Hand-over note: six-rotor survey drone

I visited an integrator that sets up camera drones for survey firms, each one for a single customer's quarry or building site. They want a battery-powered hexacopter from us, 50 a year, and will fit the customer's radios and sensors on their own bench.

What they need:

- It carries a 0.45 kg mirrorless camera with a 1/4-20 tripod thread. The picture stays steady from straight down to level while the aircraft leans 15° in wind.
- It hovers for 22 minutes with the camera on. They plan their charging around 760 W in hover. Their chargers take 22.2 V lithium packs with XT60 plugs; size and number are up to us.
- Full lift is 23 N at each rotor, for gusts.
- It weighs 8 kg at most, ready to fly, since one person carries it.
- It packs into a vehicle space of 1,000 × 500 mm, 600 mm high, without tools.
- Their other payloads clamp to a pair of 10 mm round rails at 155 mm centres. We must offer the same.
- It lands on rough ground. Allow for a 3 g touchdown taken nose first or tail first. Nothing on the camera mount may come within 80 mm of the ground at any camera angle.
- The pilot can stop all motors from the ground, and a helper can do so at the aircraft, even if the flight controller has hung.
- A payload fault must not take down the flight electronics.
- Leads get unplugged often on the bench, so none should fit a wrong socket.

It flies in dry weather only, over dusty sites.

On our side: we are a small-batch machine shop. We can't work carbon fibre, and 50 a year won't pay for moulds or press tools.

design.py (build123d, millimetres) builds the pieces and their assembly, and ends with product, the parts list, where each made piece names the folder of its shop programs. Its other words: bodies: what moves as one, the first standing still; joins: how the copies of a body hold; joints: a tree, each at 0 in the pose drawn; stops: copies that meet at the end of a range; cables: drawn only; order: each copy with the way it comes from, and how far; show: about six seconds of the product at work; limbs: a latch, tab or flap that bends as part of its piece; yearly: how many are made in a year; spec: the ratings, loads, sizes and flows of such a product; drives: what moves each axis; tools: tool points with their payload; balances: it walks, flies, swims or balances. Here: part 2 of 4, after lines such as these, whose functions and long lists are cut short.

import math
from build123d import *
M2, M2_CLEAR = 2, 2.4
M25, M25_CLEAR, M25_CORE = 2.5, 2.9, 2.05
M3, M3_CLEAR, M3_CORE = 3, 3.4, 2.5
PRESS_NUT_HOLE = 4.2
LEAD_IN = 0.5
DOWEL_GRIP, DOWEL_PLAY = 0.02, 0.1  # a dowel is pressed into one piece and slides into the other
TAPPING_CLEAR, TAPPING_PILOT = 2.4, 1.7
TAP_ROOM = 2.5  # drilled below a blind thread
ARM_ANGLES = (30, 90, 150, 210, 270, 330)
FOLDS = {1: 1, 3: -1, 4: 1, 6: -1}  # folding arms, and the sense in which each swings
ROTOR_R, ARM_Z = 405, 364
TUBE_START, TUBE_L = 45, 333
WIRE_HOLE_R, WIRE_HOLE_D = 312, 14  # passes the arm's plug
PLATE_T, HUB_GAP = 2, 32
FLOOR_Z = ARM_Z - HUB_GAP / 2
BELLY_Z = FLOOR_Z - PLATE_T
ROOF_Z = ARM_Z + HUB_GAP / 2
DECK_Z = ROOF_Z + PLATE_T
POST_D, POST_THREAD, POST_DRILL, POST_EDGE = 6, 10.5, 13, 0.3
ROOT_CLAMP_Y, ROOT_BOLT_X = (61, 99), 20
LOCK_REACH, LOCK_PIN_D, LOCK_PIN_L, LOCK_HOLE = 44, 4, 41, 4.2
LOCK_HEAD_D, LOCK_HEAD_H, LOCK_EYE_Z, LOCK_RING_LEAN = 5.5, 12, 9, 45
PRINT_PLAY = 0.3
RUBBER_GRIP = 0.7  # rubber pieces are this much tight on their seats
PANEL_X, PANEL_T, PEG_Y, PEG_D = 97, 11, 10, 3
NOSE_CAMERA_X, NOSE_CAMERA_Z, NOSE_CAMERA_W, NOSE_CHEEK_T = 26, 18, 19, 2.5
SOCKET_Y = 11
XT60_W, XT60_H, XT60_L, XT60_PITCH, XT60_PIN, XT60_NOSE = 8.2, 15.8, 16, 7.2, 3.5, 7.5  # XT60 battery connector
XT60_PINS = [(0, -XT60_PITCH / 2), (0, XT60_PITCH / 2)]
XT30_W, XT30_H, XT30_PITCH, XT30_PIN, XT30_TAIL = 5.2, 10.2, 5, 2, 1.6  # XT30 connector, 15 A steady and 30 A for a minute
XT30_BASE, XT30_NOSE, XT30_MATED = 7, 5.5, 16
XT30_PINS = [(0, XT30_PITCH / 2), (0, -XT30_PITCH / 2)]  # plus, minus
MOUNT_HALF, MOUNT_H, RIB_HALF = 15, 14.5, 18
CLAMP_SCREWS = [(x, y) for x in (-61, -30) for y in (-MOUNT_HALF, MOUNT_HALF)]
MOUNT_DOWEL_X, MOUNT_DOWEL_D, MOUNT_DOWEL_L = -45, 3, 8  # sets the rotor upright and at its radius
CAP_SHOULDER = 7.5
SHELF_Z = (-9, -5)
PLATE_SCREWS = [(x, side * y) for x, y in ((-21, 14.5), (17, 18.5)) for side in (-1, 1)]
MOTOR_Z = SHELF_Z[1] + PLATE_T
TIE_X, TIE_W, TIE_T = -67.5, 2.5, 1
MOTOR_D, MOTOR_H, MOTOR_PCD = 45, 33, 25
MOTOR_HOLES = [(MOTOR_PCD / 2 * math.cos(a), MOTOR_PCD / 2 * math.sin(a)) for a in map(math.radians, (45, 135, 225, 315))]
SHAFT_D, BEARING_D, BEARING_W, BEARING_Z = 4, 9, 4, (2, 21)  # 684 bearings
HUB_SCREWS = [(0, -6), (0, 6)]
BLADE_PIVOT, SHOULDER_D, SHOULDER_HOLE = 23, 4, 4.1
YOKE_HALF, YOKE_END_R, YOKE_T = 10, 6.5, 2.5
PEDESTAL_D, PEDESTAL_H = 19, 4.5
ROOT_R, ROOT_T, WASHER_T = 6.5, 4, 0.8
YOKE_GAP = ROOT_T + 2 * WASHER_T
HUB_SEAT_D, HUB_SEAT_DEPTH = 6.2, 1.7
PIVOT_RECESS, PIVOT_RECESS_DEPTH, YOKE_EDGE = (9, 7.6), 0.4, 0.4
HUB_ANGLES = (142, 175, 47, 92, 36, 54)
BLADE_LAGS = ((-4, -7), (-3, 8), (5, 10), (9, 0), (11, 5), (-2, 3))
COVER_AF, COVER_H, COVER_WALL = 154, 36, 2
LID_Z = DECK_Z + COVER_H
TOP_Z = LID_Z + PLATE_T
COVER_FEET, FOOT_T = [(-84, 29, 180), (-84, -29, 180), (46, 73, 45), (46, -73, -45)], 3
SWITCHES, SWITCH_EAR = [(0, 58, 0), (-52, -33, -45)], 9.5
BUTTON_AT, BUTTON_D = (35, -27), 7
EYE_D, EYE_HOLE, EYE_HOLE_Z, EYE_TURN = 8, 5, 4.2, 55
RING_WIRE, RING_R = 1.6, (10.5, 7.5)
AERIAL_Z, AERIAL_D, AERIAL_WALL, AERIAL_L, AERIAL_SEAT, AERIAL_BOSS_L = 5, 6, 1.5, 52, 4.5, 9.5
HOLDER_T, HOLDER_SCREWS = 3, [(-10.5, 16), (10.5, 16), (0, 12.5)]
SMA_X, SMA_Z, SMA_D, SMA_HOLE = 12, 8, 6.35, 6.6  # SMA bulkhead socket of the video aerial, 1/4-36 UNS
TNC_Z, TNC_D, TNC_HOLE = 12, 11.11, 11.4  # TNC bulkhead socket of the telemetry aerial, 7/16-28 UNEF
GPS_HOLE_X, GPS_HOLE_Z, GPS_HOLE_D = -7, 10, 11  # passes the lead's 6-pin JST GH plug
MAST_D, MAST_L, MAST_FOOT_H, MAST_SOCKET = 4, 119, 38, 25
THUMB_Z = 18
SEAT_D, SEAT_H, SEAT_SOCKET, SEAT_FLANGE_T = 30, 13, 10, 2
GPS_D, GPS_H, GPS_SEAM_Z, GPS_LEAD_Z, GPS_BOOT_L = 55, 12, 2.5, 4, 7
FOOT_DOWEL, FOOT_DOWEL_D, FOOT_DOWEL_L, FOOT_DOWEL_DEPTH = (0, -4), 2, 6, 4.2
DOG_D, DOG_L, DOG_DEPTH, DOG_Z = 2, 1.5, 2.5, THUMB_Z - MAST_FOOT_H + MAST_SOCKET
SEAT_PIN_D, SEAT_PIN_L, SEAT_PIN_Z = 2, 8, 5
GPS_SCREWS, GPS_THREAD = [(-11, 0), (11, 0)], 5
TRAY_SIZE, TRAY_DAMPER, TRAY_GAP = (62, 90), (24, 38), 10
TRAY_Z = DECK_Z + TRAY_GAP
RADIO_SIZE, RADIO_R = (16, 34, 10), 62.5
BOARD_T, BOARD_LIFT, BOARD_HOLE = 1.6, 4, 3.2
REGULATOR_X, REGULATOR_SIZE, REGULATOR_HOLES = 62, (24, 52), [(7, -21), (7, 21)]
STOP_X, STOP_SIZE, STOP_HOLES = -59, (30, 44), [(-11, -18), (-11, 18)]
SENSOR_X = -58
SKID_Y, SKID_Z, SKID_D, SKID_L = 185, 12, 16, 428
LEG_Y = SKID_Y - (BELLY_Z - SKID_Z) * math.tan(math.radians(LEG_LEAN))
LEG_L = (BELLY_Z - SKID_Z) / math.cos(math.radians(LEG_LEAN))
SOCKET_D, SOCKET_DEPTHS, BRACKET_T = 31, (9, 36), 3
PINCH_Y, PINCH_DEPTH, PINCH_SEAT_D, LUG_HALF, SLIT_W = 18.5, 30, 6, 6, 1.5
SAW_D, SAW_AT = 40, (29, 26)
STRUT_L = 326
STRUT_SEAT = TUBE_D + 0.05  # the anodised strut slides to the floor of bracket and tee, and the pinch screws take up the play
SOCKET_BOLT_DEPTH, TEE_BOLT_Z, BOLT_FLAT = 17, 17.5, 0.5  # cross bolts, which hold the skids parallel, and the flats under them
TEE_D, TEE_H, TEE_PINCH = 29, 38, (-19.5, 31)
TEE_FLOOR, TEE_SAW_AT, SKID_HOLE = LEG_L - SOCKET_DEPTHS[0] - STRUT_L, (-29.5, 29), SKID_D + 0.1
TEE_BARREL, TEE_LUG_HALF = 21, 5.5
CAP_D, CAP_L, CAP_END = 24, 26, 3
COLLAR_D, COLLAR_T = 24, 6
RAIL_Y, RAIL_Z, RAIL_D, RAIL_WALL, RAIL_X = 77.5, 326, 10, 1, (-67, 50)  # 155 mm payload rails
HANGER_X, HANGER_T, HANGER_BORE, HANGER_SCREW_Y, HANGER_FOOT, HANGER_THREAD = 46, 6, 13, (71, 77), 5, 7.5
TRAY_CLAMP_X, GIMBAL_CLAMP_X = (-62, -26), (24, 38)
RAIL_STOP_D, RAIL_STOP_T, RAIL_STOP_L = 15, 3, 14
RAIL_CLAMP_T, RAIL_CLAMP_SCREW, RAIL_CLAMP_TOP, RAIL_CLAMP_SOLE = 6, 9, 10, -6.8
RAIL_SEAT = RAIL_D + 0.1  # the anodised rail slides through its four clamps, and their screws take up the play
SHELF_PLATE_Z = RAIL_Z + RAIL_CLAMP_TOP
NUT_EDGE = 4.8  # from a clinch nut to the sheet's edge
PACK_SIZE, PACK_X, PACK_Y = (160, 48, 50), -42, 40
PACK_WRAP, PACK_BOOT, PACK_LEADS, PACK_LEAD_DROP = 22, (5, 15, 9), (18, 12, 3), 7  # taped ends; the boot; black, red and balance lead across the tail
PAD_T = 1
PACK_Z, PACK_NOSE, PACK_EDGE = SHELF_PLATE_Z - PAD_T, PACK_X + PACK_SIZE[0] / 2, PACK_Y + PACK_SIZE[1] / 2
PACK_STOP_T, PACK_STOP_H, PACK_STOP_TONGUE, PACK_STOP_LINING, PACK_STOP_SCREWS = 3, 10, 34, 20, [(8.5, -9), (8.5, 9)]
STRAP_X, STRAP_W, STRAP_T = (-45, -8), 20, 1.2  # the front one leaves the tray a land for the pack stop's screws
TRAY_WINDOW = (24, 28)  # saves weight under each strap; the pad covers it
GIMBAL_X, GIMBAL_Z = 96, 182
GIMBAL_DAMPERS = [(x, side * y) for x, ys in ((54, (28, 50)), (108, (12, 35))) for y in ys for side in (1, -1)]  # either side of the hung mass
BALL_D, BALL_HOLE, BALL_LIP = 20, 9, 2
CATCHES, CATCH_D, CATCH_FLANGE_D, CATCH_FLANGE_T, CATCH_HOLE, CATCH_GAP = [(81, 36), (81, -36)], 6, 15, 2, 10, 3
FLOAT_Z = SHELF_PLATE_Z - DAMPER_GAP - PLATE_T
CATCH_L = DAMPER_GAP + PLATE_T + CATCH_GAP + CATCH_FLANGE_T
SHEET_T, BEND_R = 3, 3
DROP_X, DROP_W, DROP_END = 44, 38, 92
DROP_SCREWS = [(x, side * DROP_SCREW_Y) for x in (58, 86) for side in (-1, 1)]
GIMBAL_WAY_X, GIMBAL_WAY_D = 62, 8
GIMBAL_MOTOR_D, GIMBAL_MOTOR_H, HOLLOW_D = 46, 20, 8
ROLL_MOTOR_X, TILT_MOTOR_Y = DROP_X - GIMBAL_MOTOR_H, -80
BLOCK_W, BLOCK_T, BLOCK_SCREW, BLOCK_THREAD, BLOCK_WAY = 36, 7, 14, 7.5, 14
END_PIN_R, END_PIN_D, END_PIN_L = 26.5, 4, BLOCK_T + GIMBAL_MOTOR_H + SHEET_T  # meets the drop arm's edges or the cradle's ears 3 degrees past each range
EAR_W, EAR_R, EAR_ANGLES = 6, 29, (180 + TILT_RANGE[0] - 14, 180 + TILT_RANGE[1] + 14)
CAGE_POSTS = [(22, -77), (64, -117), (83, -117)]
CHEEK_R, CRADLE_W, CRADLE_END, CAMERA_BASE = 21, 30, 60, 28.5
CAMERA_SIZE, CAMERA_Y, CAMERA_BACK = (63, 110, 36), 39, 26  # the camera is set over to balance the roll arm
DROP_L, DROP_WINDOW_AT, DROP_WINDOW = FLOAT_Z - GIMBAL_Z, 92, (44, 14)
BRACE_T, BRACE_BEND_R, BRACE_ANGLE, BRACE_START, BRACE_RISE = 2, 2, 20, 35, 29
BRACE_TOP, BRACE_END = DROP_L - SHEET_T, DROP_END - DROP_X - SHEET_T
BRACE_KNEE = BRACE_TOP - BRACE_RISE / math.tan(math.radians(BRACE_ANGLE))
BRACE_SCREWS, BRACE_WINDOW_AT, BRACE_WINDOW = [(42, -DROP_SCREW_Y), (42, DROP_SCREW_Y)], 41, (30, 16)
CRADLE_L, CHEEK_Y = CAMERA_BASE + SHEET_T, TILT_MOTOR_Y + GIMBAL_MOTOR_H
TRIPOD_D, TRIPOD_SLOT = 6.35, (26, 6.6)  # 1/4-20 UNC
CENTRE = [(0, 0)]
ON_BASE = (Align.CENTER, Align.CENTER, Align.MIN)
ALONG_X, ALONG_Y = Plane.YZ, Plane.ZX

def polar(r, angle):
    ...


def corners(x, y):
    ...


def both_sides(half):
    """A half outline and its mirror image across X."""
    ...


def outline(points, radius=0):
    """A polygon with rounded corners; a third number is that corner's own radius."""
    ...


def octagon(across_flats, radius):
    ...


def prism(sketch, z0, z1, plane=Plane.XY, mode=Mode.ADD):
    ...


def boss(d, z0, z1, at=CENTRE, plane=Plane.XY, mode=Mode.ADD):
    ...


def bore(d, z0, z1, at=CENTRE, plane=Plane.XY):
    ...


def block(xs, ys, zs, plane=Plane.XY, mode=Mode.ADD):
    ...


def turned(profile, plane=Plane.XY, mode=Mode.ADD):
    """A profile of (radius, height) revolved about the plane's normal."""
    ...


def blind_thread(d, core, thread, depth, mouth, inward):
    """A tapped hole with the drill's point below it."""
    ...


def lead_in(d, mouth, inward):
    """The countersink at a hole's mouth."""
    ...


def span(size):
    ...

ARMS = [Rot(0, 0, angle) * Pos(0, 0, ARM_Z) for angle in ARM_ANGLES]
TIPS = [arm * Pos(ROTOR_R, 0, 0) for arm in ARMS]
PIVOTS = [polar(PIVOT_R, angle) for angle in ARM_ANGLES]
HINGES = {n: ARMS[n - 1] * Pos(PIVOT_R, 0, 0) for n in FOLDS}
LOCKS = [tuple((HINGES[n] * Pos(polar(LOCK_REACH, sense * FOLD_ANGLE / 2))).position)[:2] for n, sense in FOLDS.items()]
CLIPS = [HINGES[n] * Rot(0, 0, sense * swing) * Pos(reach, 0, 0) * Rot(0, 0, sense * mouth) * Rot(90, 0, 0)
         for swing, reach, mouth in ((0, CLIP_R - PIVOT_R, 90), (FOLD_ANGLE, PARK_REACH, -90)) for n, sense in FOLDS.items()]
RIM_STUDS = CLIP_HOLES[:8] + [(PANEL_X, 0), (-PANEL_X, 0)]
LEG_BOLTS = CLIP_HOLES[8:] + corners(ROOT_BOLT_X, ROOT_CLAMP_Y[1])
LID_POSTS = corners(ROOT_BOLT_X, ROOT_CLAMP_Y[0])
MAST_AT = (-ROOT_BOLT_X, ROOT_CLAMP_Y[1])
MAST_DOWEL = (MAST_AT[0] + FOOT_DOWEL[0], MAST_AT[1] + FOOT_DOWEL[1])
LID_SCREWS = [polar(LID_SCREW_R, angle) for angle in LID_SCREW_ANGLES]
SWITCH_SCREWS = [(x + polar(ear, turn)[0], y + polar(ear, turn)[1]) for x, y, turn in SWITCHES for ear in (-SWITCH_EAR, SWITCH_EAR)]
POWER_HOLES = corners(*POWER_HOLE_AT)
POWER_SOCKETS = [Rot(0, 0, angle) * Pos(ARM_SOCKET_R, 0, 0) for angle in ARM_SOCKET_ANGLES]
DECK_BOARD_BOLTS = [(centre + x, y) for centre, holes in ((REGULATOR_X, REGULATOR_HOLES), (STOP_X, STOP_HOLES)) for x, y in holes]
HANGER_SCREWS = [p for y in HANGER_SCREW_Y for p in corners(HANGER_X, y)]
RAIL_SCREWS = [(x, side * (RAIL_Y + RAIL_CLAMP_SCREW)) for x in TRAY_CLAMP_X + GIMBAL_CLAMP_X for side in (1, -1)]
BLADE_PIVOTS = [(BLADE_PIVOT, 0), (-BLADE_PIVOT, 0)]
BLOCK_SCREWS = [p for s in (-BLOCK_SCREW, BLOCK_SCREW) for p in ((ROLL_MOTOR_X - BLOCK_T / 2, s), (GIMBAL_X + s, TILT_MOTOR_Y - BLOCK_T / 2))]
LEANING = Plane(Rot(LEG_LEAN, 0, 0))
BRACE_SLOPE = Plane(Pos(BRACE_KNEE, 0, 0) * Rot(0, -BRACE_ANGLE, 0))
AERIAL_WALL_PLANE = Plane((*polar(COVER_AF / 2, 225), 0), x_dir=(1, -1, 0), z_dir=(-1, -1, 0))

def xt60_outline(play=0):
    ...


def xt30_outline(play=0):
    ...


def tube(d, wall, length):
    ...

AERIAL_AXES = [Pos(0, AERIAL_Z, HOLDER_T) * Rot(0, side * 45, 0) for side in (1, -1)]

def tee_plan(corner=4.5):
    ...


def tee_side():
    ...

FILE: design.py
def make_skid_tee():
    """The skid runs along X and the strut rises along Z."""
    r = STRUT_SEAT / 2
    with BuildPart() as tee:
        prism(tee_plan(), -TEE_BARREL / 2, TEE_H)
        prism(tee_side(), *span(TEE_D), ALONG_X, Mode.INTERSECT)
        turned([(0, TEE_FLOOR), (r, TEE_FLOOR), (r, TEE_H - LEAD_IN), (r + LEAD_IN, TEE_H), (0, TEE_H)], mode=Mode.SUBTRACT)
        bore(SAW_D, *span(SLIT_W), [TEE_SAW_AT], ALONG_X)
        bore(SKID_HOLE, *span(TEE_D), plane=ALONG_X)
        bore(M3_CLEAR, *span(TEE_D), [(0, TEE_BOLT_Z), TEE_PINCH], ALONG_X)
        bore(M3_CLEAR, *span(TEE_D), plane=ALONG_Y)
    return tee.part


def make_skid_cap():
    """The mouth is at z = 0."""
    r, seat = CAP_D / 2, SKID_D / 2
    grooves = [p for z in (7, 16) for p in ((r, z - 1.2), (r - 1, z - 0.5), (r - 1, z + 0.5), (r, z + 1.2))]
    with BuildPart() as cap:
        turned([(seat + LEAD_IN, 0), (r, 0, 1.5)] + grooves + [(r, CAP_L, 3), (0, CAP_L), (0, CAP_L - CAP_END), (seat - RUBBER_GRIP / 2, CAP_L - CAP_END), (seat - RUBBER_GRIP / 2, LEAD_IN)])
    return cap.part


def make_skid_collar():
    return tube(COLLAR_D, (COLLAR_D - SKID_D + RUBBER_GRIP) / 2, COLLAR_T)


# Rails, tray and packs

def make_rail():
    return tube(RAIL_D, RAIL_WALL, RAIL_X[1] - RAIL_X[0])


def make_rail_stop():
    """Bonded into a rail's nose: the front hanger is trapped between it and the gimbal's clamp."""
    r = (RAIL_D - PRINT_PLAY) / 2 - RAIL_WALL
    with BuildPart() as stop:
        turned([(0, -RAIL_STOP_L), (r - LEAD_IN, -RAIL_STOP_L), (r, LEAD_IN - RAIL_STOP_L), (r, 0), (RAIL_STOP_D / 2, 0), (RAIL_STOP_D / 2, RAIL_STOP_T, 1.5), (0, RAIL_STOP_T)])
    return stop.part


def make_rail_hanger():
    """The rail runs along Z; +X is outboard and +Y up."""
    top, toe, r = BELLY_Z - RAIL_Z, HANGER_SCREW_Y[0] - RAIL_Y - 6, HANGER_BORE / 2 + 2.5
    with BuildPart() as hanger:
        prism(outline([(r, -r, r - 0.5), (r, 4, r), (3, top), (toe, top), (toe, top - HANGER_FOOT), (-r, top - HANGER_FOOT, 1.8), (-r, -r, r - 0.5)], 1), *span(HANGER_T))
        bore(HANGER_BORE, *span(HANGER_T))
        for y in HANGER_SCREW_Y:
            blind_thread(M3, M3_CORE, HANGER_THREAD, HANGER_THREAD + TAP_ROOM, (y - RAIL_Y, top, 0), (0, -1, 0))
    return hanger.part


def rail_clamp_outline():
    r, end = RAIL_D / 2 + 2.5, RAIL_CLAMP_SCREW + 4
    return outline([(end, RAIL_CLAMP_SOLE), (end, RAIL_CLAMP_TOP), (-r, RAIL_CLAMP_TOP), (-r, -r, r - 0.5), (2, -r, 4), (5, RAIL_CLAMP_SOLE, 4)], 1)


def make_rail_clamp():
    """One screw from below pinches the rail and draws the clamp up to the tray."""
    with BuildPart() as clamp:
        prism(rail_clamp_outline(), *span(RAIL_CLAMP_T))
        bore(RAIL_SEAT, *span(RAIL_CLAMP_T))
        for z in span(RAIL_CLAMP_T):
            lead_in(RAIL_SEAT, (0, 0, z), (0, 0, -z))
        block((0, 2 * RAIL_CLAMP_SCREW), span(SLIT_W), span(RAIL_CLAMP_T), mode=Mode.SUBTRACT)
        bore(M3_CLEAR, -RAIL_CLAMP_TOP, RAIL_CLAMP_TOP, [(0, RAIL_CLAMP_SCREW)], ALONG_Y)
    return clamp.part


def tray_sheet(thickness, ears):
    """The tray's shape over the packs, with windows for the straps and one to save weight."""
    prism(outline(both_sides([(13, PACK_EDGE), *ears, (-80, PACK_EDGE - 10), (-98, PACK_EDGE - 35)]), 3), 0, thickness)
    for x in STRAP_X:
        prism(Pos(x, 0) * outline(corners(STRAP_W / 2 + 2, PACK_EDGE - PACK_SIZE[1]), 2), 0, thickness, mode=Mode.SUBTRACT)
    prism(Pos(-78, 0) * outline(corners(11, 22), 6), 0, thickness, mode=Mode.SUBTRACT)
    bore(TAPPING_CLEAR, 0, thickness, PACK_STOP_SCREWS)


def make_battery_tray():
    ear = RAIL_Y + RAIL_CLAMP_SCREW + 5
    ears = [p for x in reversed(TRAY_CLAMP_X) for p in ((x + NUT_EDGE, PACK_EDGE, 2), (x + NUT_EDGE, ear), (x - NUT_EDGE, ear), (x - NUT_EDGE, PACK_EDGE))]
    with BuildPart() as tray:
        tray_sheet(PLATE_T, ears)
        with BuildSketch():
            with Locations(both_sides([(x, PACK_Y) for x in STRAP_X])):
                RectangleRounded(*TRAY_WINDOW, 5)
        extrude(amount=PLATE_T, mode=Mode.SUBTRACT)
        bore(PRESS_NUT_HOLE, 0, PLATE_T, RAIL_SCREWS[:4])
    return tray.part


def make_pack():
    """Its ends are taped under the sleeve, and the heavy leads leave through a boot at the top of the tail."""
    length, wide, high = PACK_SIZE
    with BuildPart() as pack:
        Box(*PACK_SIZE, align=(Align.CENTER, Align.CENTER, Align.MAX))
        fillet(pack.edges(), 4)
        seam = outline(corners(wide / 2 + 1, high / 2 + 1)) - outline(corners(wide / 2 - 0.4, high / 2 - 0.4), 3.6)
        for x in (PACK_WRAP - length / 2, length / 2 - PACK_WRAP):
            prism(Pos(0, -high / 2) * seam, x - 0.4, x + 0.4, ALONG_X, Mode.SUBTRACT)
        boot = Pos(sum(PACK_LEADS[:2]) / 2, -PACK_LEAD_DROP) * outline(corners(PACK_BOOT[1] / 2, PACK_BOOT[2] / 2), 4)
        prism(boot, -length / 2 - PACK_BOOT[0], 4 - length / 2, ALONG_X)
    return pack.part


def make_pack_pad():
    """Keeps the strapped packs from sliding, and off the tray's metal."""
    with BuildPart() as pad:
        tray_sheet(PAD_T, [(TRAY_CLAMP_X[0] - NUT_EDGE, PACK_EDGE)])
    return pad.part


def make_pack_stop():
    """Screwed under the battery tray, so that it stays when the gimbal comes off, and lines the gimbal plate over the packs. They slide along either side of its tongue and butt against its bar, clear of the dampers."""
    side, back, front = PACK_EDGE - PACK_SIZE[1] - PRINT_PLAY, PACK_NOSE - PACK_STOP_TONGUE, PACK_NOSE + PACK_STOP_T
    with BuildPart() as stop:
        prism(outline(both_sides([(front, PACK_Y), (PACK_NOSE, PACK_Y), (PACK_NOSE, side), (back + 6, side), (back, side - 3)]), 1), -PACK_STOP_H, -PAD_T)
        block((PACK_NOSE - PACK_STOP_LINING, front), span(2 * PACK_EDGE), (-PAD_T, 0))
        bore(TAPPING_PILOT, -PACK_STOP_H, 0, PACK_STOP_SCREWS)
    return stop.part


def make_pack_strap():
    def loop(out):
        y, low, high = PACK_SIZE[1] / 2 + out, -PAD_T - PACK_SIZE[2] - out, PLATE_T + out
        return outline([(y, low, 4 + out), (y, high, out), (-y, high, out), (-y, low, 4 + out)])

    with BuildPart() as strap:
        prism(loop(STRAP_T), *span(STRAP_W), ALONG_X)
        prism(loop(0), *span(STRAP_W), ALONG_X, Mode.SUBTRACT)
    return strap.part


# Gimbal

def make_gimbal_plate():
    (back, front), ear = GIMBAL_CLAMP_X, RAIL_Y + RAIL_CLAMP_SCREW + 5
    with BuildPart() as plate:
        prism(outline(both_sides([(116, 43, 7), (front + NUT_EDGE, 65), (front + NUT_EDGE, ear), (back - 6, ear)]), 3), 0, PLATE_T)
        prism(Pos(GIMBAL_WAY_X, 0) * octagon(22, 3), 0, PLATE_T, mode=Mode.SUBTRACT)
        prism(Pos(86, 0) * outline(corners(8, 24), 6), 0, PLATE_T, mode=Mode.SUBTRACT)
        bore(BALL_HOLE, 0, PLATE_T, GIMBAL_DAMPERS)
        bore(PRESS_NUT_HOLE, 0, PLATE_T, RAIL_SCREWS[4:] + CATCHES)
    return plate.part


def make_floating_plate():
    with BuildPart() as plate:
        prism(outline(both_sides([(116, 43), (90, 45), (62, 58), (46, 58)]), 6), 0, PLATE_T)
        bore(BALL_HOLE, 0, PLATE_T, GIMBAL_DAMPERS)
        bore(CATCH_HOLE, 0, PLATE_T, CATCHES)
        bore(M3_CLEAR, 0, PLATE_T, DROP_SCREWS)
        bore(2 * GIMBAL_WAY_D, 0, PLATE_T, [(GIMBAL_WAY_X, 0)])  # the bush below holds the leads clear of its edge
    return plate.part


def catch_profile():
    return [(CATCH_FLANGE_D / 2, 0), (CATCH_FLANGE_D / 2, CATCH_FLANGE_T), (CATCH_D / 2, CATCH_FLANGE_T), (CATCH_D / 2, CATCH_L - POST_EDGE), (CATCH_D / 2 - POST_EDGE, CATCH_L)]


def make_gimbal_catch():
    """Bolted to the gimbal plate through a wide hole in the floating plate, which it touches only when the dampers are stretched to their limit."""
    with BuildPart() as catch:
        turned([(0, 0)] + catch_profile() + [(0, CATCH_L)])
        bore(M3_CLEAR, 0, CATCH_L)
    return catch.part


def angle_strip(foot, upright, width, head):
    """A bent strip: the foot lies on z = 0 from a head at the origin to x = foot, where the other leg rises. The head carries a motor."""
    prism(outline([(0, 0), (foot, 0, BEND_R + SHEET_T), (foot, upright), (foot - SHEET_T, upright), (foot - SHEET_T, SHEET_T, BEND_R), (0, SHEET_T)]), *span(width), Plane.XZ)
    prism(head, 0, SHEET_T)
    bore(M3_CLEAR, 0, SHEET_T, MOTOR_HOLES)
    bore(HOLLOW_D, 0, SHEET_T)


def drop_head():
    return outline(corners(DROP_W / 2, DROP_W / 2), 2)


def make_drop_arm():
    with BuildPart() as arm:
        angle_strip(DROP_L, DROP_END - DROP_X, DROP_W, drop_head())
        with BuildSketch():
            with Locations((DROP_WINDOW_AT, 0)):
                SlotOverall(*DROP_WINDOW)
        extrude(amount=SHEET_T, mode=Mode.SUBTRACT)
        bore(M3_CLEAR, 0, SHEET_T, BRACE_SCREWS)
        bore(M3_CLEAR, DROP_L - SHEET_T, DROP_L, [(y, x - DROP_X) for x, y in DROP_SCREWS], ALONG_X)
        bore(GIMBAL_WAY_D, DROP_L - SHEET_T, DROP_L, [(0, GIMBAL_WAY_X - DROP_X)], ALONG_X)
    return arm.part


def make_drop_brace():
    """Closes the drop arm into a triangle, which is stiff fore and aft and in twist. The gimbal's leads pass through its window."""
    t, inner = BRACE_T, BRACE_BEND_R
    low, high = (t * math.tan(math.radians(angle / 2)) for angle in (BRACE_ANGLE, 90 - BRACE_ANGLE))
    with BuildPart() as brace:
        prism(outline([(BRACE_START, 0), (BRACE_KNEE, 0, inner + t), (BRACE_TOP, BRACE_RISE, inner + t), (BRACE_TOP, BRACE_END),
                       (BRACE_TOP - t, BRACE_END), (BRACE_TOP - t, BRACE_RISE + high, inner), (BRACE_KNEE - low, t, inner), (BRACE_START, t)]), *span(DROP_W), Plane.XZ)
        with BuildSketch(BRACE_SLOPE):
            with Locations((BRACE_WINDOW_AT, 0)):
                SlotOverall(*BRACE_WINDOW)
        extrude(amount=t, mode=Mode.SUBTRACT)
        bore(M3_CLEAR, 0, t, BRACE_SCREWS)
        bore(M3_CLEAR, BRACE_TOP - t, BRACE_TOP, [(y, x - DROP_X - SHEET_T) for x, y in DROP_SCREWS[2:]], ALONG_X)
    return brace.part


def cradle_head():
    with BuildSketch() as sketch:
        Circle(CHEEK_R)
        for angle in EAR_ANGLES:
            with Locations(Rot(0, 0, angle)):
                RectangleRounded(EAR_R, EAR_W, 1, align=(Align.MIN, Align.CENTER))
    return sketch.face()


def make_camera_cradle():
    with BuildPart() as cradle:
        angle_strip(CRADLE_L, CRADLE_END - CHEEK_Y, CRADLE_W, cradle_head())
        with BuildSketch(ALONG_X.offset(CAMERA_BASE)):
            with Locations((0, CAMERA_Y - CHEEK_Y)):
                SlotOverall(*TRIPOD_SLOT, rotation=90)
        extrude(amount=SHEET_T, mode=Mode.SUBTRACT)
    return cradle.part


def make_roll_arm_plate():
    x, y = ROLL_MOTOR_X, TILT_MOTOR_Y
    with BuildPart() as plate:
        prism(outline([(x, 19), (x - 9, 19), (x - 9, -81, 10), (61, -123, 8), (86, -123, 8), (115, -90), (115, y), (x + 14, y, 8), (x, y + 14, 8)], 3), 0, PLATE_T)
        prism(outline([(35, -88), (65, -112), (83, -112), (104, -88)], 3), 0, PLATE_T, mode=Mode.SUBTRACT)
        bore(M3_CLEAR, 0, PLATE_T, BLOCK_SCREWS + CAGE_POSTS)
    return plate.part


def make_motor_block():
    """Stands between the roll arm's plates; a gimbal motor sits on z = 0."""
    with BuildPart() as seat:
        prism(outline(both_sides([(BLOCK_W / 2, HUB_GAP / 2), (-BLOCK_W / 2, HUB_GAP / 2), (-END_PIN_R - 5, 4, 3)]), 1), -BLOCK_T, 0)
        bore(END_PIN_D - DOWEL_GRIP, -BLOCK_T, 0, [(-END_PIN_R, 0)])
        bore(M3_CLEAR, -BLOCK_T, 0, MOTOR_HOLES)
        bore(BLOCK_WAY, -BLOCK_T, 0)
        for x, y in corners(BLOCK_SCREW, HUB_GAP / 2):
            blind_thread(M3, M3_CORE, BLOCK_THREAD, BLOCK_THREAD + TAP_ROOM, (x, y, -BLOCK_T / 2), (0, -y, 0))
    return seat.part


def make_gimbal_stator():
    with BuildPart() as stator:
        turned([(HOLLOW_D / 2, 0), (GIMBAL_MOTOR_D / 2, 0, 1), (GIMBAL_MOTOR_D / 2, 6), (20, 6), (20, 14.9), (HOLLOW_D / 2, 14.9)])
        bore(M3, 0, 6, MOTOR_HOLES)
    return stator.part


def make_gimbal_rotor():
    r = GIMBAL_MOTOR_D / 2
    with BuildPart() as rotor:
        turned([(HOLLOW_D / 2, 15), (20.1, 15), (20.1, 6.5), (r, 6.5), (r, GIMBAL_MOTOR_H, 2), (HOLLOW_D / 2, GIMBAL_MOTOR_H)])
        bore(M3, 15, GIMBAL_MOTOR_H, MOTOR_HOLES)
    return rotor.part


def make_camera():
    """About its centre of mass, looking down, with its top toward +X."""
    high, wide, deep = CAMERA_SIZE
    front, middle = CAMERA_BACK - deep, high / 2 - CAMERA_BASE
    with BuildPart() as camera:
        block((-CAMERA_BASE, high - CAMERA_BASE), span(wide), (front, CAMERA_BACK))
        fillet(camera.edges(), 5)
        prism(outline([(-52, front + 5), (-52, front - 8, 6), (-32, front - 8, 6), (-30, front + 5)]), middle - 25, middle + 25, ALONG_X)
        turned([(0, 1), (30, 1), (30, -20), (28, -22), (24, -22), (24, -28), (18, -28), (17, -26), (0, -26)], Plane((middle, 6, front)))
        block((middle - 22, middle + 22), (-28, 46), (CAMERA_BACK - 0.5, CAMERA_BACK), mode=Mode.SUBTRACT)
        boss(10, 0, high - CAMERA_BASE + 2, [(-38, 8)], ALONG_X)
        bore(TRIPOD_D, -CAMERA_BASE, 6.5 - CAMERA_BASE, plane=ALONG_X)
    return camera.part


# Other bought parts

def case(size, radius=2):
    with BuildPart() as box:
        Box(*size, align=ON_BASE)
        fillet(box.edges().filter_by(Axis.Z), radius)
        chamfer(box.edges().group_by(Axis.Z)[-1], 0.6)
    return box.part


def make_current_sensor():
    """The upper window is the sensing core, for the plus leads; the minus leads pass between the legs of its stand."""
    with BuildPart() as sensor:
        prism(outline([(9, 0), (9, 30, 4), (-9, 30, 4), (-9, 0)]), -4, 4, ALONG_X)
        prism(Pos(0, 24.5) * outline(corners(7, 4), 3), -4, 4, ALONG_X, Mode.SUBTRACT)
        block((-4, 4), (-7, 7), (2, 19), mode=Mode.SUBTRACT)
    return sensor.part


def make_satellite_antenna():
    """A domed cap on a shallow base; the lead leaves astern through a boot."""
    r = GPS_D / 2
    seam = [(r, GPS_SEAM_Z - 0.3), (r - 0.4, GPS_SEAM_Z), (r, GPS_SEAM_Z + 0.3)]
    with BuildPart() as antenna:
        turned([(0, 0), (r, 0, 2)] + seam + [(r, GPS_H - 4, 4), (r / 2, GPS_H, 40), (0, GPS_H)])
        turned([(0, r - 3), (3.2, r - 3), (2.3, r + GPS_BOOT_L), (0, r + GPS_BOOT_L)], Plane((0, 0, GPS_LEAD_Z), z_dir=(-1, 0, 0)))
        bore(M25, 0, GPS_THREAD, GPS_SCREWS)
    return antenna.part


def make_nose_camera():
    with BuildPart() as camera:
        Box(16, NOSE_CAMERA_W, NOSE_CAMERA_W)
        fillet(camera.edges().filter_by(Axis.X), 3)
        turned([(0, 8), (6, 8), (6, 12), (7.5, 12), (7.5, 18), (5, 18), (5, 17), (0, 17)], ALONG_X)
        bore(M2, NOSE_CAMERA_W / 2 - 4.5, NOSE_CAMERA_W / 2, plane=ALONG_Y)
        bore(M2, -NOSE_CAMERA_W / 2, 4.5 - NOSE_CAMERA_W / 2, plane=ALONG_Y)
    return camera.part


def make_battery_socket():
    """The leads enter at x = 0 and the mouth faces +X."""
    with BuildPart() as socket:
        prism(xt60_outline(), 0, XT60_L, ALONG_X)
        prism(xt60_outline(-1.6), XT60_L - XT60_NOSE - 0.5, XT60_L, ALONG_X, Mode.SUBTRACT)
        boss(XT60_PIN, 0, XT60_L - 1, XT60_PINS, ALONG_X)
    return socket.part


def make_battery_plug():
    with BuildPart() as plug:
        prism(xt60_outline(), 0, XT60_L - XT60_NOSE, ALONG_X)
        prism(xt60_outline(-1.8), 0, XT60_L, ALONG_X)
        bore(XT60_PIN, XT60_L - XT60_NOSE, XT60_L, XT60_PINS, ALONG_X)
        for x in (2, 4, 6):
            for y in span(XT60_W):
                block((x - 0.4, x + 0.4), (y - 0.4, y + 0.4), span(XT60_H - 6), mode=Mode.SUBTRACT)  # grip
    return plug.part


def make_power_socket():
    """The live side, with shrouded contacts; it stands on the board."""
    with BuildPart() as socket:
        prism(xt30_outline(), 0, XT30_BASE)
        prism(xt30_outline(-1.6), 0, XT30_BASE + XT30_NOSE)
        bore(XT30_PIN - DOWEL_GRIP, XT30_BASE, XT30_BASE + XT30_NOSE, XT30_PINS)
        boss(XT30_TAIL, -3, 0, XT30_PINS)
    return socket.part


def make_power_plug():
    with BuildPart() as plug:
        prism(xt30_outline(), XT30_BASE, XT30_MATED)
        prism(xt30_outline(-1.4), XT30_BASE, XT30_BASE + XT30_NOSE + 0.2, mode=Mode.SUBTRACT)
        boss(XT30_PIN, XT30_BASE + 0.5, XT30_MATED, XT30_PINS)
    return plug.part


def make_slide_switch():
    """Its flange lies under the lid, at z = 0."""
    with BuildPart() as switch:
        block(span(2 * SWITCH_EAR + 5), span(7), (-2, 0))
        block(span(14), span(7), (-9, 0))
        block((-0.5, 3), span(3.5), (0, 6))
        bore(M2, -2, 0, [(-SWITCH_EAR, 0), (SWITCH_EAR, 0)])
    return switch.part


def make_arming_button():
    r = BUTTON_D / 2
    with BuildPart() as button:
        turned([(0, -10), (r, -10), (r, 0), (r + 1, 0), (r + 1, 1), (r - 1, 1), (r - 1, 2, 0.5), (0, 2)])
    return button.part


def make_eye_bolt():
    with BuildPart() as eye:
        boss(M3, -8, 0)
        boss(7, 0, 1)
        boss(EYE_D, -1, 1, [(0, EYE_HOLE_Z)], Plane.XZ)
        bore(EYE_HOLE, -1, 1, [(0, EYE_HOLE_Z)], Plane.XZ)
    return eye.part

def make_aerial_socket():
    """Z points out through the cover's wall, whose outer face is z = 0."""
    with BuildPart() as socket:
        turned([(0, -7), (SMA_D / 2, -7), (SMA_D / 2, 0), (4.5, 0), (4.5, 2), (3.5, 3), (3.5, 13), (SMA_D / 2, 13), (SMA_D / 2, 19), (0, 19)])
    return socket.part


def make_aerial_plug():
    with BuildPart() as plug:
        with BuildSketch(Plane.XY.offset(14)):
            RegularPolygon(4, 6, major_radius=False)
        extrude(amount=9)
        bore(SMA_D, 14, 19)
    return plug.part


def panel_nut(d, across_flats):
    with BuildPart() as nut:
        with BuildSketch():
            RegularPolygon(across_flats / 2, 6, major_radius=False)
        extrude(amount=2)
        bore(d, 0, 2)
    return nut.part


def make_telemetry_socket():
    r = TNC_D / 2
    with BuildPart() as socket:
        turned([(0, -7), (r, -7), (r, 0), (7.5, 0), (7.5, 2), (r, 2), (r, 13), (0, 13)])
    return socket.part


def make_telemetry_aerial():
    with BuildPart() as aerial:
        boss(14, 4, 15)
        boss(9, 15, 20)
        turned([(0, -4), (4.5, -4), (4.5, 10), (5.5, 13), (5.5, 23, 2), (0, 23)], Plane((0, 0, 20), z_dir=(0, -1, 0)))
        bore(TNC_D, 4, 13)
    return aerial.part


def make_video_aerial():
    """A semi-rigid stem, bent down beside the right arm, with three lobes."""
    with BuildPart() as aerial:
        with BuildLine():
            stem = Spline((0, 0, 23), (6, -3, 40), (10, -14, 58), (10, -31, 76), tangents=((0, 0, 1), (0, -0.7, 0.7)))
        with BuildSketch(Plane.XY.offset(23)):
            Circle(2.5)
        sweep()
        for turn in (90, 210, 330):
            with Locations(Plane(stem @ 1, x_dir=(1, 0, 0), z_dir=stem % 1).location * Rot(0, 0, turn) * Pos(5, 0, -1.5) * Rot(50, 0, 0)):
                Torus(3.4, 0.6)
    return aerial.part


def damper(gap, ball_d, hole, lip):
    """A hollow silicone ball between two plates, with a neck and a flange through each."""
    neck, r, end = hole / 2, ball_d / 2, -PLATE_T - 1.25 * lip
    half = [(neck - 1.75, end), (neck + 0.4 * lip, end), (neck + lip, -PLATE_T), (neck, -PLATE_T), (neck, 0), (neck + lip, 0), (r, gap / 3, gap / 4)]
    with BuildPart() as ball:
        turned(half + [(x, gap - z, *fillet_r) for x, z, *fillet_r in reversed(half)])
    return ball.part


def grommet(inner, hole, wall):
    half = [(inner / 2, wall / 2 + 1), (hole / 2 + 1, wall / 2 + 1), (hole / 2 + 1, wall / 2), (hole / 2, wall / 2)]
    with BuildPart() as ring_part:
        turned(half + [(r, -z) for r, z in reversed(half)])
    return ring_part.part


def make_cable_grommet():
    """Split, so that it goes round the lead after the plug has passed the wall."""
    with BuildPart() as eyelet:
        add(grommet(4, GPS_HOLE_D, COVER_WALL))
        block(span(0.2), (0, GPS_HOLE_D), span(2 * COVER_WALL), mode=Mode.SUBTRACT)
    return eyelet.part


def cable_bush(inner, hole, wall):
    with BuildPart() as bush:
        boss(hole + RUBBER_GRIP, -wall, 0)
        boss(hole + 3, 0, 1)
        bore(inner, -wall, 1)
    return bush.part


def hex_socket(across_flats, top, depth):
    prism(outline([polar(across_flats / math.sqrt(3), 60 * k) for k in range(6)]), top - depth, top, mode=Mode.SUBTRACT)


def shank(d, length):
    return [(0, -length), (0.38 * d, -length), (d / 2, 0.12 * d - length), (d / 2, 0)]


def cap_screw(d, length):
    head, key = {M2: (3.8, 1.5), M25: (4.5, 2), M3: (5.5, 2.5)}[d]
    with BuildPart() as screw:
        turned(shank(d, length) + [(head / 2, 0), (head / 2, 0.9 * d), (0.45 * head, d), (0, d)])
        hex_socket(key, d, 0.55 * d)
    return screw.part


def button_screw(d, length):
    head, high, key = {M25: (4.7, 1.4, 1.5), M3: (5.7, 1.65, 2)}[d]
    with BuildPart() as screw:
        turned(shank(d, length) + [(head / 2, 0), (head / 2, 0.3 * high), (0.38 * head, 0.75 * high), (0.22 * head, high), (0, high)])
        hex_socket(key, high, 0.6 * high)
    return screw.part


def make_tapping_screw():
    with BuildPart() as screw:
        turned([(0, -9.5), (0.2, -9.5), (1.1, -7.7), (1.1, 0), (2.1, 0), (2.1, 1), (1.4, 1.8), (0, 1.8)])
        block(span(2.2), span(0.5), (0.8, 1.8), mode=Mode.SUBTRACT)
        block(span(0.5), span(2.2), (0.8, 1.8), mode=Mode.SUBTRACT)
    return screw.part


def make_blade_screw():
    with BuildPart() as screw:
        turned([(0, -15), (M3 / 2, -15), (M3 / 2, -10), (SHOULDER_D / 2, -10), (SHOULDER_D / 2, 0), (3.5, 0), (3.5, 2, 0.6), (0, 2)])
        hex_socket(2.5, 2, 1.5)
    return screw.part


def thumb_screw(d, length, head_d, head_h):
    with BuildPart() as screw:
        turned(shank(d, length) + [(head_d / 2, 0), (head_d / 2, head_h, 0.8), (0, head_h)])
        bore(1, 0, head_h, [polar(head_d / 2 + 0.2, angle) for angle in range(0, 360, 30)])
    return screw.part


def make_mast_screw():
    with BuildPart() as screw:
        add(thumb_screw(M3, 6, 9, 5))
        boss(DOG_D, -6 - DOG_L, -6)
    return screw.part


def dowel(d, length):
    r, edge = d / 2, 0.1 * d
    with BuildPart() as pin:
        turned([(0, 0), (r - edge, 0), (r, edge), (r, length - edge), (r - edge, length), (0, length)])
    return pin.part


def stud(length):
    """Its head is pressed flush into the sheet, and is left undrawn"""
    with BuildPart() as pin:
        turned([(r, -z) for r, z in shank(M3, length)] + [(0, 0)])
    return pin.part


def make_lock_nut():
    with BuildPart() as nut:
        with BuildSketch():
            RegularPolygon(2.75, 6, major_radius=False)
        extrude(amount=2.4)
        turned([(0, 2.4), (2.6, 2.4), (2.2, 4), (0, 4)])
        bore(M3, 0, 4)
    return nut.part


def make_press_nut():
    with BuildPart() as nut:
        boss(6.3, 0, 1.5)
        boss(PRESS_NUT_HOLE, -0.9, 0)
        bore(M3, -0.9, 1.5)
    return nut.part


def make_insert():
    with BuildPart() as insert:
        boss(M25 + 1, -4, 0)
        bore(M25, -4, 0)
    return insert.part


# Where the copies stand
FLIP = Rot(180, 0, 0)


def upright(points, z):
    return [Pos(x, y, z) for x, y, *_ in points]


def inverted(points, z):
    return [place * FLIP for place in upright(points, z)]


def on_each(frames, places):
    return [frame * place for frame in frames for place in places]


def across_rail(x, y):
    return Pos(x, math.copysign(RAIL_Y, y), RAIL_Z) * Rot(0, 0, math.copysign(90, y)) * Rot(90, 0, 0)


STATORS = on_each(TIPS, [Pos(0, 0, MOTOR_Z)])
ROTORS = [stator * Rot(0, 0, hub - arm) for stator, hub, arm in zip(STATORS, HUB_ANGLES, ARM_ANGLES)]
YOKES = on_each(ROTORS, [Pos(0, 0, MOTOR_H + PEDESTAL_H)])
BRIDGES = on_each(YOKES, [Pos(0, 0, YOKE_T + YOKE_GAP)])
BLADES = [[yoke * Rot(0, 0, 180 * k) * Pos(BLADE_PIVOT, 0, YOKE_T + YOKE_GAP / 2) * Rot(0, 0, lag) for k, lag in enumerate(lags)] for yoke, lags in zip(YOKES, BLADE_LAGS)]
BRACKETS = [Rot(0, 0, turn) * Pos(0, LEG_Y, BELLY_Z) for turn in (0, 180)]
LEGS = on_each(BRACKETS, [LEANING.location])
TEES = on_each(LEGS, [Pos(0, 0, -LEG_L)])
CROSS_BOLTS = [(leg * Pos(0, 0, z), d / 2 - BOLT_FLAT) for leg in LEGS for z, d in ((TEE_BOLT_Z - LEG_L, TEE_D), (-SOCKET_BOLT_DEPTH, SOCKET_D))]
HANGERS = [across_rail(x, y) for x, y in corners(HANGER_X, RAIL_Y)]
HOLDER = Pos(0, 0, DECK_Z) * AERIAL_WALL_PLANE.location
SMA, TNC = (Pos(SMA_X, 0, DECK_Z + z) * Rot(turn, 0, 0) * Pos(0, 0, COVER_AF / 2) for z, turn in ((SMA_Z, 90), (TNC_Z, -90)))
EYE = Pos(0, 0, TOP_Z) * Rot(0, 0, EYE_TURN)
MAST_Z = DECK_Z + MAST_FOOT_H - MAST_SOCKET
SEAT_Z = MAST_Z + MAST_L - SEAT_SOCKET
GIMBAL_MOTORS = [Plane((ROLL_MOTOR_X, 0, GIMBAL_Z), (0, 1, 0), (1, 0, 0)).location, Plane((GIMBAL_X, TILT_MOTOR_Y, GIMBAL_Z), (-1, 0, 0), (0, 1, 0)).location]
CAGE_Z = (GIMBAL_Z - HUB_GAP / 2, GIMBAL_Z + HUB_GAP / 2)
RADIOS = {name: Rot(0, 0, angle) * Pos(RADIO_R, 0, DECK_Z) for name, angle in (("Telemetry radio", 135), ("Receiver", 225), ("Video transmitter", 315), ("Stop receiver", 45))}
LOCK_PINS = [Pos(x, y, DECK_Z) * Rot(0, 0, math.degrees(math.atan2(math.copysign(1, y), math.copysign(1, x)))) for x, y in LOCKS]
SEATED_SOCKETS = on_each([Pos(0, 0, FLOOR_Z + BOARD_LIFT + BOARD_T)], POWER_SOCKETS)
DROP_ARM = GIMBAL_MOTORS[0] * Pos(0, 0, GIMBAL_MOTOR_H) * Rot(0, 0, 90)
PLUGS = [Pos(-224, 36, 291) * Rot(0, 0, 195) * Rot(0, 15, 0) * Rot(-20, 0, 0), Pos(-217, -14, 307) * Rot(0, 0, 155) * Rot(40, 0, 0)]
BALANCE_PLUGS = [Pos(-130, 22, 311) * Rot(0, 90, 0), Pos(-172, -80, 283) * Rot(0, 0, 50)]

PLACES = {
    "Lower plate": upright(CENTRE, BELLY_Z),
    "Upper plate": upright(CENTRE, ROOF_Z),
    "Hub post": upright(PIVOTS, FLOOR_Z) + upright(CAGE_POSTS, CAGE_Z[0]),
    "Post screw": inverted(PIVOTS, BELLY_Z) + upright(PIVOTS, DECK_Z) + upright(LID_POSTS, TOP_Z),
    "Root clamp": [Pos(0, side * y, ARM_Z) * Rot(half, 0, 0) for half in (-90, 90) for side in (1, -1) for y in ROOT_CLAMP_Y],
    "Arm clip": CLIPS,
    "Pivot sleeve": list(HINGES.values()),
    "Lock pin": LOCK_PINS,
    "Pin ring": on_each(LOCK_PINS, [Pos(0, 0, LOCK_EYE_Z) * Rot(0, LOCK_RING_LEAN, 0) * Pos(0.2 - RING_R[0], 0, 0)]),
    "Deck grommet": upright(CENTRE, ROOF_Z + PLATE_T / 2),
    "Belly grommet": [Pos(GIMBAL_WAY_X, 0, BELLY_Z + PLATE_T / 2)],
    "Rim stud": upright(RIM_STUDS, BELLY_Z),
    "Clamp stud": upright(LID_POSTS, BELLY_Z),
    "Hub bolt": inverted([p for p in LEG_BOLTS if p != MAST_AT] + [MAST_AT], BELLY_Z - BRACKET_T),
    "Hub nut": upright(RIM_STUDS + [p for p in LEG_BOLTS if p != MAST_AT], DECK_Z),
    "Socket panel": [Pos(-PANEL_X, 0, FLOOR_Z)],
    "Battery socket": [Pos(XT60_L / 2 - PANEL_X, y, ARM_Z) * Rot(0, 0, 180) for y in (SOCKET_Y, -SOCKET_Y)],
    "Nose bracket": [Pos(PANEL_X, 0, FLOOR_Z)],
    "Nose camera": [Pos(PANEL_X + NOSE_CAMERA_X, 0, FLOOR_Z + NOSE_CAMERA_Z)],
    "Nose screw": [Pos(PANEL_X + NOSE_CAMERA_X, 0, FLOOR_Z + NOSE_CAMERA_Z) * Rot(turn, 0, 0) * Pos(0, 0, NOSE_CAMERA_W / 2 + NOSE_CHEEK_T) for turn in (90, -90)],
    "Board guard": upright(CENTRE, FLOOR_Z),
    "Power board": upright(CENTRE, FLOOR_Z + BOARD_LIFT),
    "Power socket": SEATED_SOCKETS,
    "Power plug": SEATED_SOCKETS,
    "Regulator board": [Pos(REGULATOR_X, 0, DECK_Z + BOARD_LIFT)],
    "Stop board": [Pos(STOP_X, 0, DECK_Z + BOARD_LIFT)],
    "Board spacer": upright(DECK_BOARD_BOLTS, DECK_Z),
    "Board screw": inverted(POWER_HOLES, BELLY_Z) + inverted(DECK_BOARD_BOLTS, ROOF_Z),
    "Board nut": upright(POWER_HOLES, FLOOR_Z + BOARD_LIFT + BOARD_T) + upright(DECK_BOARD_BOLTS, DECK_Z + BOARD_LIFT + BOARD_T),
    "Current sensor": [Pos(SENSOR_X, 0, FLOOR_Z)],

    "Arm tube": on_each(ARMS, [Pos(TUBE_START, 0, 0)]),
    "Arm grommet": on_each(ARMS, [Pos(WIRE_HOLE_R, 0, 0)]),
    "Orange motor mount": [TIPS[0], TIPS[5]],
    "Black motor mount": TIPS[1:5],
    "Mount dowel": on_each(TIPS, [Pos(MOUNT_DOWEL_X, 0, -MOUNT_H)]),
    "Orange clamp cap": [TIPS[0], TIPS[5]],
    "Black clamp cap": TIPS[1:5],
    "Clamp screw": on_each(TIPS, upright(CLAMP_SCREWS, CAP_SHOULDER)),
    "Motor plate": on_each(TIPS, upright(CENTRE, SHELF_Z[1])),
    "Plate screw": on_each(STATORS, upright(PLATE_SCREWS, 0)),
    "Motor screw": on_each(STATORS, inverted(MOTOR_HOLES, -PLATE_T)),
    "Motor base": STATORS,
    "Motor stator": STATORS,
    "Motor winding": STATORS,
    "Motor bearing": on_each(STATORS, [Pos(0, 0, z) for z in BEARING_Z]),
    "Motor ring": ROTORS,
    "Motor bell": ROTORS,
    "Motor shaft": ROTORS,
    "Speed controller": TIPS,
    "Cable tie": on_each(TIPS, [Pos(TIE_X, 0, 0)]),

    "Red propeller yoke": YOKES[0::2],
    "Black propeller yoke": YOKES[1::2],
    "Red propeller bridge": BRIDGES[0::2],
    "Black propeller bridge": BRIDGES[1::2],
    "Clockwise blade": sum(BLADES[0::2], []),
    "Anticlockwise blade": sum(BLADES[1::2], []),
    "Blade washer": on_each(YOKES, upright(BLADE_PIVOTS, YOKE_T) + upright(BLADE_PIVOTS, YOKE_T + YOKE_GAP - WASHER_T)),
    "Blade screw": on_each(BRIDGES, upright(BLADE_PIVOTS, YOKE_T - PIVOT_RECESS_DEPTH)),
    "Blade nut": on_each(YOKES, inverted(BLADE_PIVOTS, 0)),
    "Propeller screw": on_each(BRIDGES, upright(HUB_SCREWS, YOKE_T - HUB_SEAT_DEPTH)),

    "Cover wall": upright(CENTRE, DECK_Z),
    "Cover screw": upright(COVER_FEET, DECK_Z + FOOT_T),
    "Press nut": inverted(COVER_FEET, ROOF_Z) + upright(RAIL_SCREWS + CATCHES, SHELF_PLATE_Z + PLATE_T),
    "Insert": upright(LID_SCREWS, LID_Z),
    "Lid post": upright(LID_POSTS, DECK_Z),
    "Lid": upright(CENTRE, LID_Z),
    "Lid screw": upright(LID_SCREWS, TOP_Z),
    "Slide switch": [Pos(x, y, LID_Z) * Rot(0, 0, turn) for x, y, turn in SWITCHES],
    "Switch screw": upright(SWITCH_SCREWS, TOP_Z),
    "Arming button": upright([BUTTON_AT], TOP_Z),
    "Button nut": inverted([BUTTON_AT], LID_Z),
    "Eye bolt": [EYE],
    "Eye nut": inverted(CENTRE, LID_Z),
    "Large ring": [EYE * Pos(1, 0, EYE_HOLE_Z) * Rot(0, -25, 0) * Pos(RING_R[0], 0, 0)],
    "Small ring": [EYE * Pos(-1, 0, EYE_HOLE_Z - 0.8) * Rot(0, -9, 0) * Pos(-RING_R[1], 0, 0)],
    "Aerial holder": [HOLDER],
    "Holder screw": on_each([HOLDER], upright(HOLDER_SCREWS, HOLDER_T)),
    "Aerial tube": [HOLDER * axis * Pos(0, 0, AERIAL_SEAT) for axis in AERIAL_AXES],
    "Aerial socket": [SMA],
    "Aerial nut": on_each([SMA], inverted(CENTRE, -COVER_WALL)),
    "Aerial plug": [SMA],
    "Video aerial": [SMA],
    "Telemetry socket": [TNC],
    "Telemetry nut": on_each([TNC], inverted(CENTRE, -COVER_WALL)),
    "Telemetry aerial": [TNC],
    "Cable grommet": [Pos(GPS_HOLE_X, (COVER_AF - COVER_WALL) / 2, DECK_Z + GPS_HOLE_Z) * Rot(-90, 0, 0)],
    "Mast foot": upright([MAST_AT], DECK_Z),
    "Foot dowel": upright([MAST_DOWEL], DECK_Z + FOOT_DOWEL_DEPTH - FOOT_DOWEL_L),
    "Mast screw": [Pos(MAST_AT[0] - MAST_D / 2 - 6, MAST_AT[1], DECK_Z + THUMB_Z) * Rot(0, -90, 0)],
    "Mast": upright([MAST_AT], MAST_Z),
    "Antenna seat": upright([MAST_AT], SEAT_Z),
    "Seat pin": [Pos(MAST_AT[0] - SEAT_PIN_L / 2, MAST_AT[1], SEAT_Z + SEAT_PIN_Z) * Rot(0, 90, 0)],
    "Antenna screw": on_each(upright([MAST_AT], SEAT_Z), inverted(GPS_SCREWS, SEAT_H - SEAT_FLANGE_T)),
    "Satellite antenna": upright([MAST_AT], SEAT_Z + SEAT_H),
    "Tray damper": upright(corners(*TRAY_DAMPER), DECK_Z),
    "Avionics tray": upright(CENTRE, TRAY_Z),
    "Flight controller": upright(CENTRE, TRAY_Z + PLATE_T),
    **{name: [place] for name, place in RADIOS.items()},

    "Leg bracket": BRACKETS,
    "Bracket screw": on_each(LEGS, [Pos(LUG_HALF, PINCH_Y, -PINCH_DEPTH) * Rot(0, 90, 0)]),
    "Strut": on_each(LEGS, [Pos(0, 0, -SOCKET_DEPTHS[0] - STRUT_L)]),
    "Skid tee": TEES,
    "Tee screw": on_each(TEES, [Pos(TEE_LUG_HALF, *TEE_PINCH) * Rot(0, 90, 0)]),
    "Skid screw": on_each(TEES, [Pos(0, TEE_BARREL / 2, 0) * Rot(-90, 0, 0)]),
    "Tee nut": on_each(TEES, [Pos(-TEE_LUG_HALF, *TEE_PINCH) * Rot(0, -90, 0), Pos(0, -TEE_BARREL / 2, 0) * Rot(90, 0, 0)]),
    "Strut bolt": [middle * Rot(0, 90, 0) * Pos(0, 0, flat) for middle, flat in CROSS_BOLTS],
    "Strut nut": [middle * Rot(0, -90, 0) * Pos(0, 0, flat) for middle, flat in CROSS_BOLTS],
    "Skid": TEES,
    "Skid cap": on_each(TEES, [Rot(0, turn, 0) * Pos(0, 0, SKID_L / 2 + CAP_END - CAP_L) for turn in (90, -90)]),
    "Skid collar": [Pos(SKID_L / 2 + CAP_END - CAP_L - COLLAR_T, y, SKID_Z) * Rot(0, 90, 0) for y in (SKID_Y, -SKID_Y)],

    "Rail hanger": HANGERS,
    "Rail grommet": HANGERS,
    "Hanger screw": upright(HANGER_SCREWS, FLOOR_Z),
    "Rail": [Pos(RAIL_X[0], y, RAIL_Z) * Rot(0, 90, 0) for y in (RAIL_Y, -RAIL_Y)],
    "Rail stop": [Pos(RAIL_X[1], y, RAIL_Z) * Rot(0, 90, 0) for y in (RAIL_Y, -RAIL_Y)],
    "Rail clamp": [across_rail(x, y) for x, y in RAIL_SCREWS],
    "Rail screw": inverted(RAIL_SCREWS, RAIL_Z + RAIL_CLAMP_SOLE),
    "Battery tray": upright(CENTRE, SHELF_PLATE_Z),
    "Pack pad": upright(CENTRE, PACK_Z),
    "Pack stop": upright(CENTRE, SHELF_PLATE_Z),
    "Pack stop screw": upright(PACK_STOP_SCREWS, SHELF_PLATE_Z + PLATE_T),
    "Pack": upright([(PACK_X, PACK_Y), (PACK_X, -PACK_Y)], PACK_Z),
    "Pack strap": upright([(x, y) for y in (PACK_Y, -PACK_Y) for x in STRAP_X], SHELF_PLATE_Z),
    "Battery plug": PLUGS,
    "Plug sleeve": [PLUGS[1] * Pos(0, y, z) * Rot(0, -90, 0) for y, z in XT60_PINS],
    "Balance plug": BALANCE_PLUGS,

    "Gimbal plate": upright(CENTRE, SHELF_PLATE_Z),
    "Gimbal damper": upright(GIMBAL_DAMPERS, FLOAT_Z + PLATE_T),
    "Floating plate": upright(CENTRE, FLOAT_Z),
    "Gimbal catch": upright(CATCHES, SHELF_PLATE_Z - CATCH_L),
    "Catch screw": inverted(CATCHES, SHELF_PLATE_Z - CATCH_L),
    "Drop arm": [DROP_ARM],
    "Drop brace": [DROP_ARM * Pos(0, 0, SHEET_T)],
    "Drop screw": upright(DROP_SCREWS, FLOAT_Z + PLATE_T) + on_each([DROP_ARM], upright(BRACE_SCREWS, SHEET_T + BRACE_T)),
    "Drop nut": inverted(DROP_SCREWS[:2], FLOAT_Z - SHEET_T) + inverted(DROP_SCREWS[2:], FLOAT_Z - SHEET_T - BRACE_T) + on_each([DROP_ARM], inverted(BRACE_SCREWS, 0)),
    "Gimbal stator": GIMBAL_MOTORS,
    "Roll rotor": GIMBAL_MOTORS[:1],
    "Tilt rotor": GIMBAL_MOTORS[1:],
    "Motor block": GIMBAL_MOTORS,
    "End pin": on_each(GIMBAL_MOTORS, [Pos(-END_PIN_R, 0, -BLOCK_T)]),
    "Block bush": on_each(GIMBAL_MOTORS, inverted(CENTRE, -BLOCK_T)),
    "Stator screw": on_each(GIMBAL_MOTORS, inverted(MOTOR_HOLES, -BLOCK_T)),
    "Rotor screw": on_each(GIMBAL_MOTORS, upright(MOTOR_HOLES, GIMBAL_MOTOR_H + SHEET_T)),
    "Roll arm plate": [Pos(0, 0, CAGE_Z[0] - PLATE_T), Pos(0, 0, CAGE_Z[1])],
    "Cage screw": inverted(BLOCK_SCREWS + CAGE_POSTS, CAGE_Z[0] - PLATE_T) + upright(BLOCK_SCREWS + CAGE_POSTS, CAGE_Z[1] + PLATE_T),
    "Gimbal controller": [Pos(62, -97, CAGE_Z[0])],
    "Camera cradle": [GIMBAL_MOTORS[1] * Pos(0, 0, GIMBAL_MOTOR_H)],
    "Cable bush": inverted([(GIMBAL_WAY_X, 0)], FLOAT_Z - SHEET_T) + on_each(GIMBAL_MOTORS, upright(CENTRE, GIMBAL_MOTOR_H + SHEET_T)),
    "Cradle sensor": [Pos(GIMBAL_X - CAMERA_BASE, -38, GIMBAL_Z) * Rot(0, 90, 0)],
    "Camera": [Pos(GIMBAL_X, CAMERA_Y, GIMBAL_Z)],
    "Camera screw": [Pos(GIMBAL_X - CRADLE_L, CAMERA_Y, GIMBAL_Z) * Rot(0, -90, 0)],
}


def copies(name, shape):
    return [place * shape for place in PLACES[name]]


def names(*pieces):
    return [f"{piece}-{k + 1}" for piece in pieces for k in range(len(PLACES[piece]))]


def place_of(copy):
    piece, _, number = copy.rpartition("-")
    return PLACES[piece][int(number) - 1]


def spot(frame, *xyz):
    return [round(v, 3) for v in (frame * Pos(*xyz)).position]


def way(frame, *xyz):
    return [round(v, 6) for v in (frame * Pos(*xyz)).position - frame.position]


def on_arm(n, *pieces):
    """The copies that stand in the sector of arm n."""
    along = Vector(polar(1, ARM_ANGLES[n - 1]))
    return [copy for copy in names(*pieces) if along.get_angle(Vector(spot(place_of(copy), 0, 0, 0)[:2])) < 30]


def on_side(side, *pieces):
    return [copy for copy in names(*pieces) if place_of(copy).position.Y * side > 0]


NUMBERS = range(1, len(ARMS) + 1)
MOUNT, CAP = ("Orange motor mount", "Black motor mount"), ("Orange clamp cap", "Black clamp cap")
YOKE, BRIDGE = ("Red propeller yoke", "Black propeller yoke"), ("Red propeller bridge", "Black propeller bridge")
BLADE = ("Clockwise blade", "Anticlockwise blade")
MOTOR_FIXED, MOTOR_TURNING = ("Motor base", "Motor stator", "Motor winding", "Motor bearing"), ("Motor bell", "Motor ring", "Motor shaft")
UP, DOWN, AHEAD, ASTERN = [0, 0, 1], [0, 0, -1], [1, 0, 0], [-1, 0, 0]
FINGER_FLEX = 3.2
PIN_LIFT = LOCK_PIN_L + 1
SPIN_SENSES = {f"spin {n}": (-1) ** n for n in NUMBERS}


def arm_body(n):
    return f"arm {n}" if n in FOLDS else "frame"


def bodies():
    found = {"frame": []}
    for n in NUMBERS:
        if n in FOLDS:
            found[arm_body(n)] = on_arm(n, "Arm tube", "Arm grommet", "Pivot sleeve", *MOUNT, "Mount dowel", *CAP, "Clamp screw", "Motor plate", "Plate screw", "Motor screw",
                                        *MOTOR_FIXED, "Speed controller", "Cable tie")
            found[f"pin {n}"] = on_arm(n, "Lock pin", "Pin ring")
        found[f"rotor {n}"] = on_arm(n, *MOTOR_TURNING, *YOKE, *BRIDGE, "Blade washer", "Blade screw", "Blade nut", "Propeller screw")
        found |= {f"blade {n}{letter}": [copy] for letter, copy in zip("ab", on_arm(n, *BLADE))}
    found["roll arm"] = names("Gimbal stator", "Motor block", "End pin", "Block bush", "Stator screw", "Roll arm plate", "Cage screw", "Gimbal controller") + names("Hub post")[6:]
    found["cradle"] = ["Tilt rotor-1", "Cable bush-3"] + names("Rotor screw")[4:] + names("Camera cradle", "Cradle sensor", "Camera", "Camera screw")
    return found


def hubs_across(arms):
    return {f"spin {n}": (ARM_ANGLES[n - 1] + 90 - HUB_ANGLES[n - 1]) % 360 for n in arms}


def blades_at(angle, arms):
    """Both blades of each propeller, swung from straight to the same side of their hub."""
    return {f"blade hinge {n}{letter}": side * angle - lag for n in arms for letter, side, lag in zip("ab", (1, -1), BLADE_LAGS[n - 1])}


def spun(turns):
    return {name: angle + 360 * turns * SPIN_SENSES[name] for name, angle in hubs_across(NUMBERS).items()} | blades_at(0, NUMBERS)
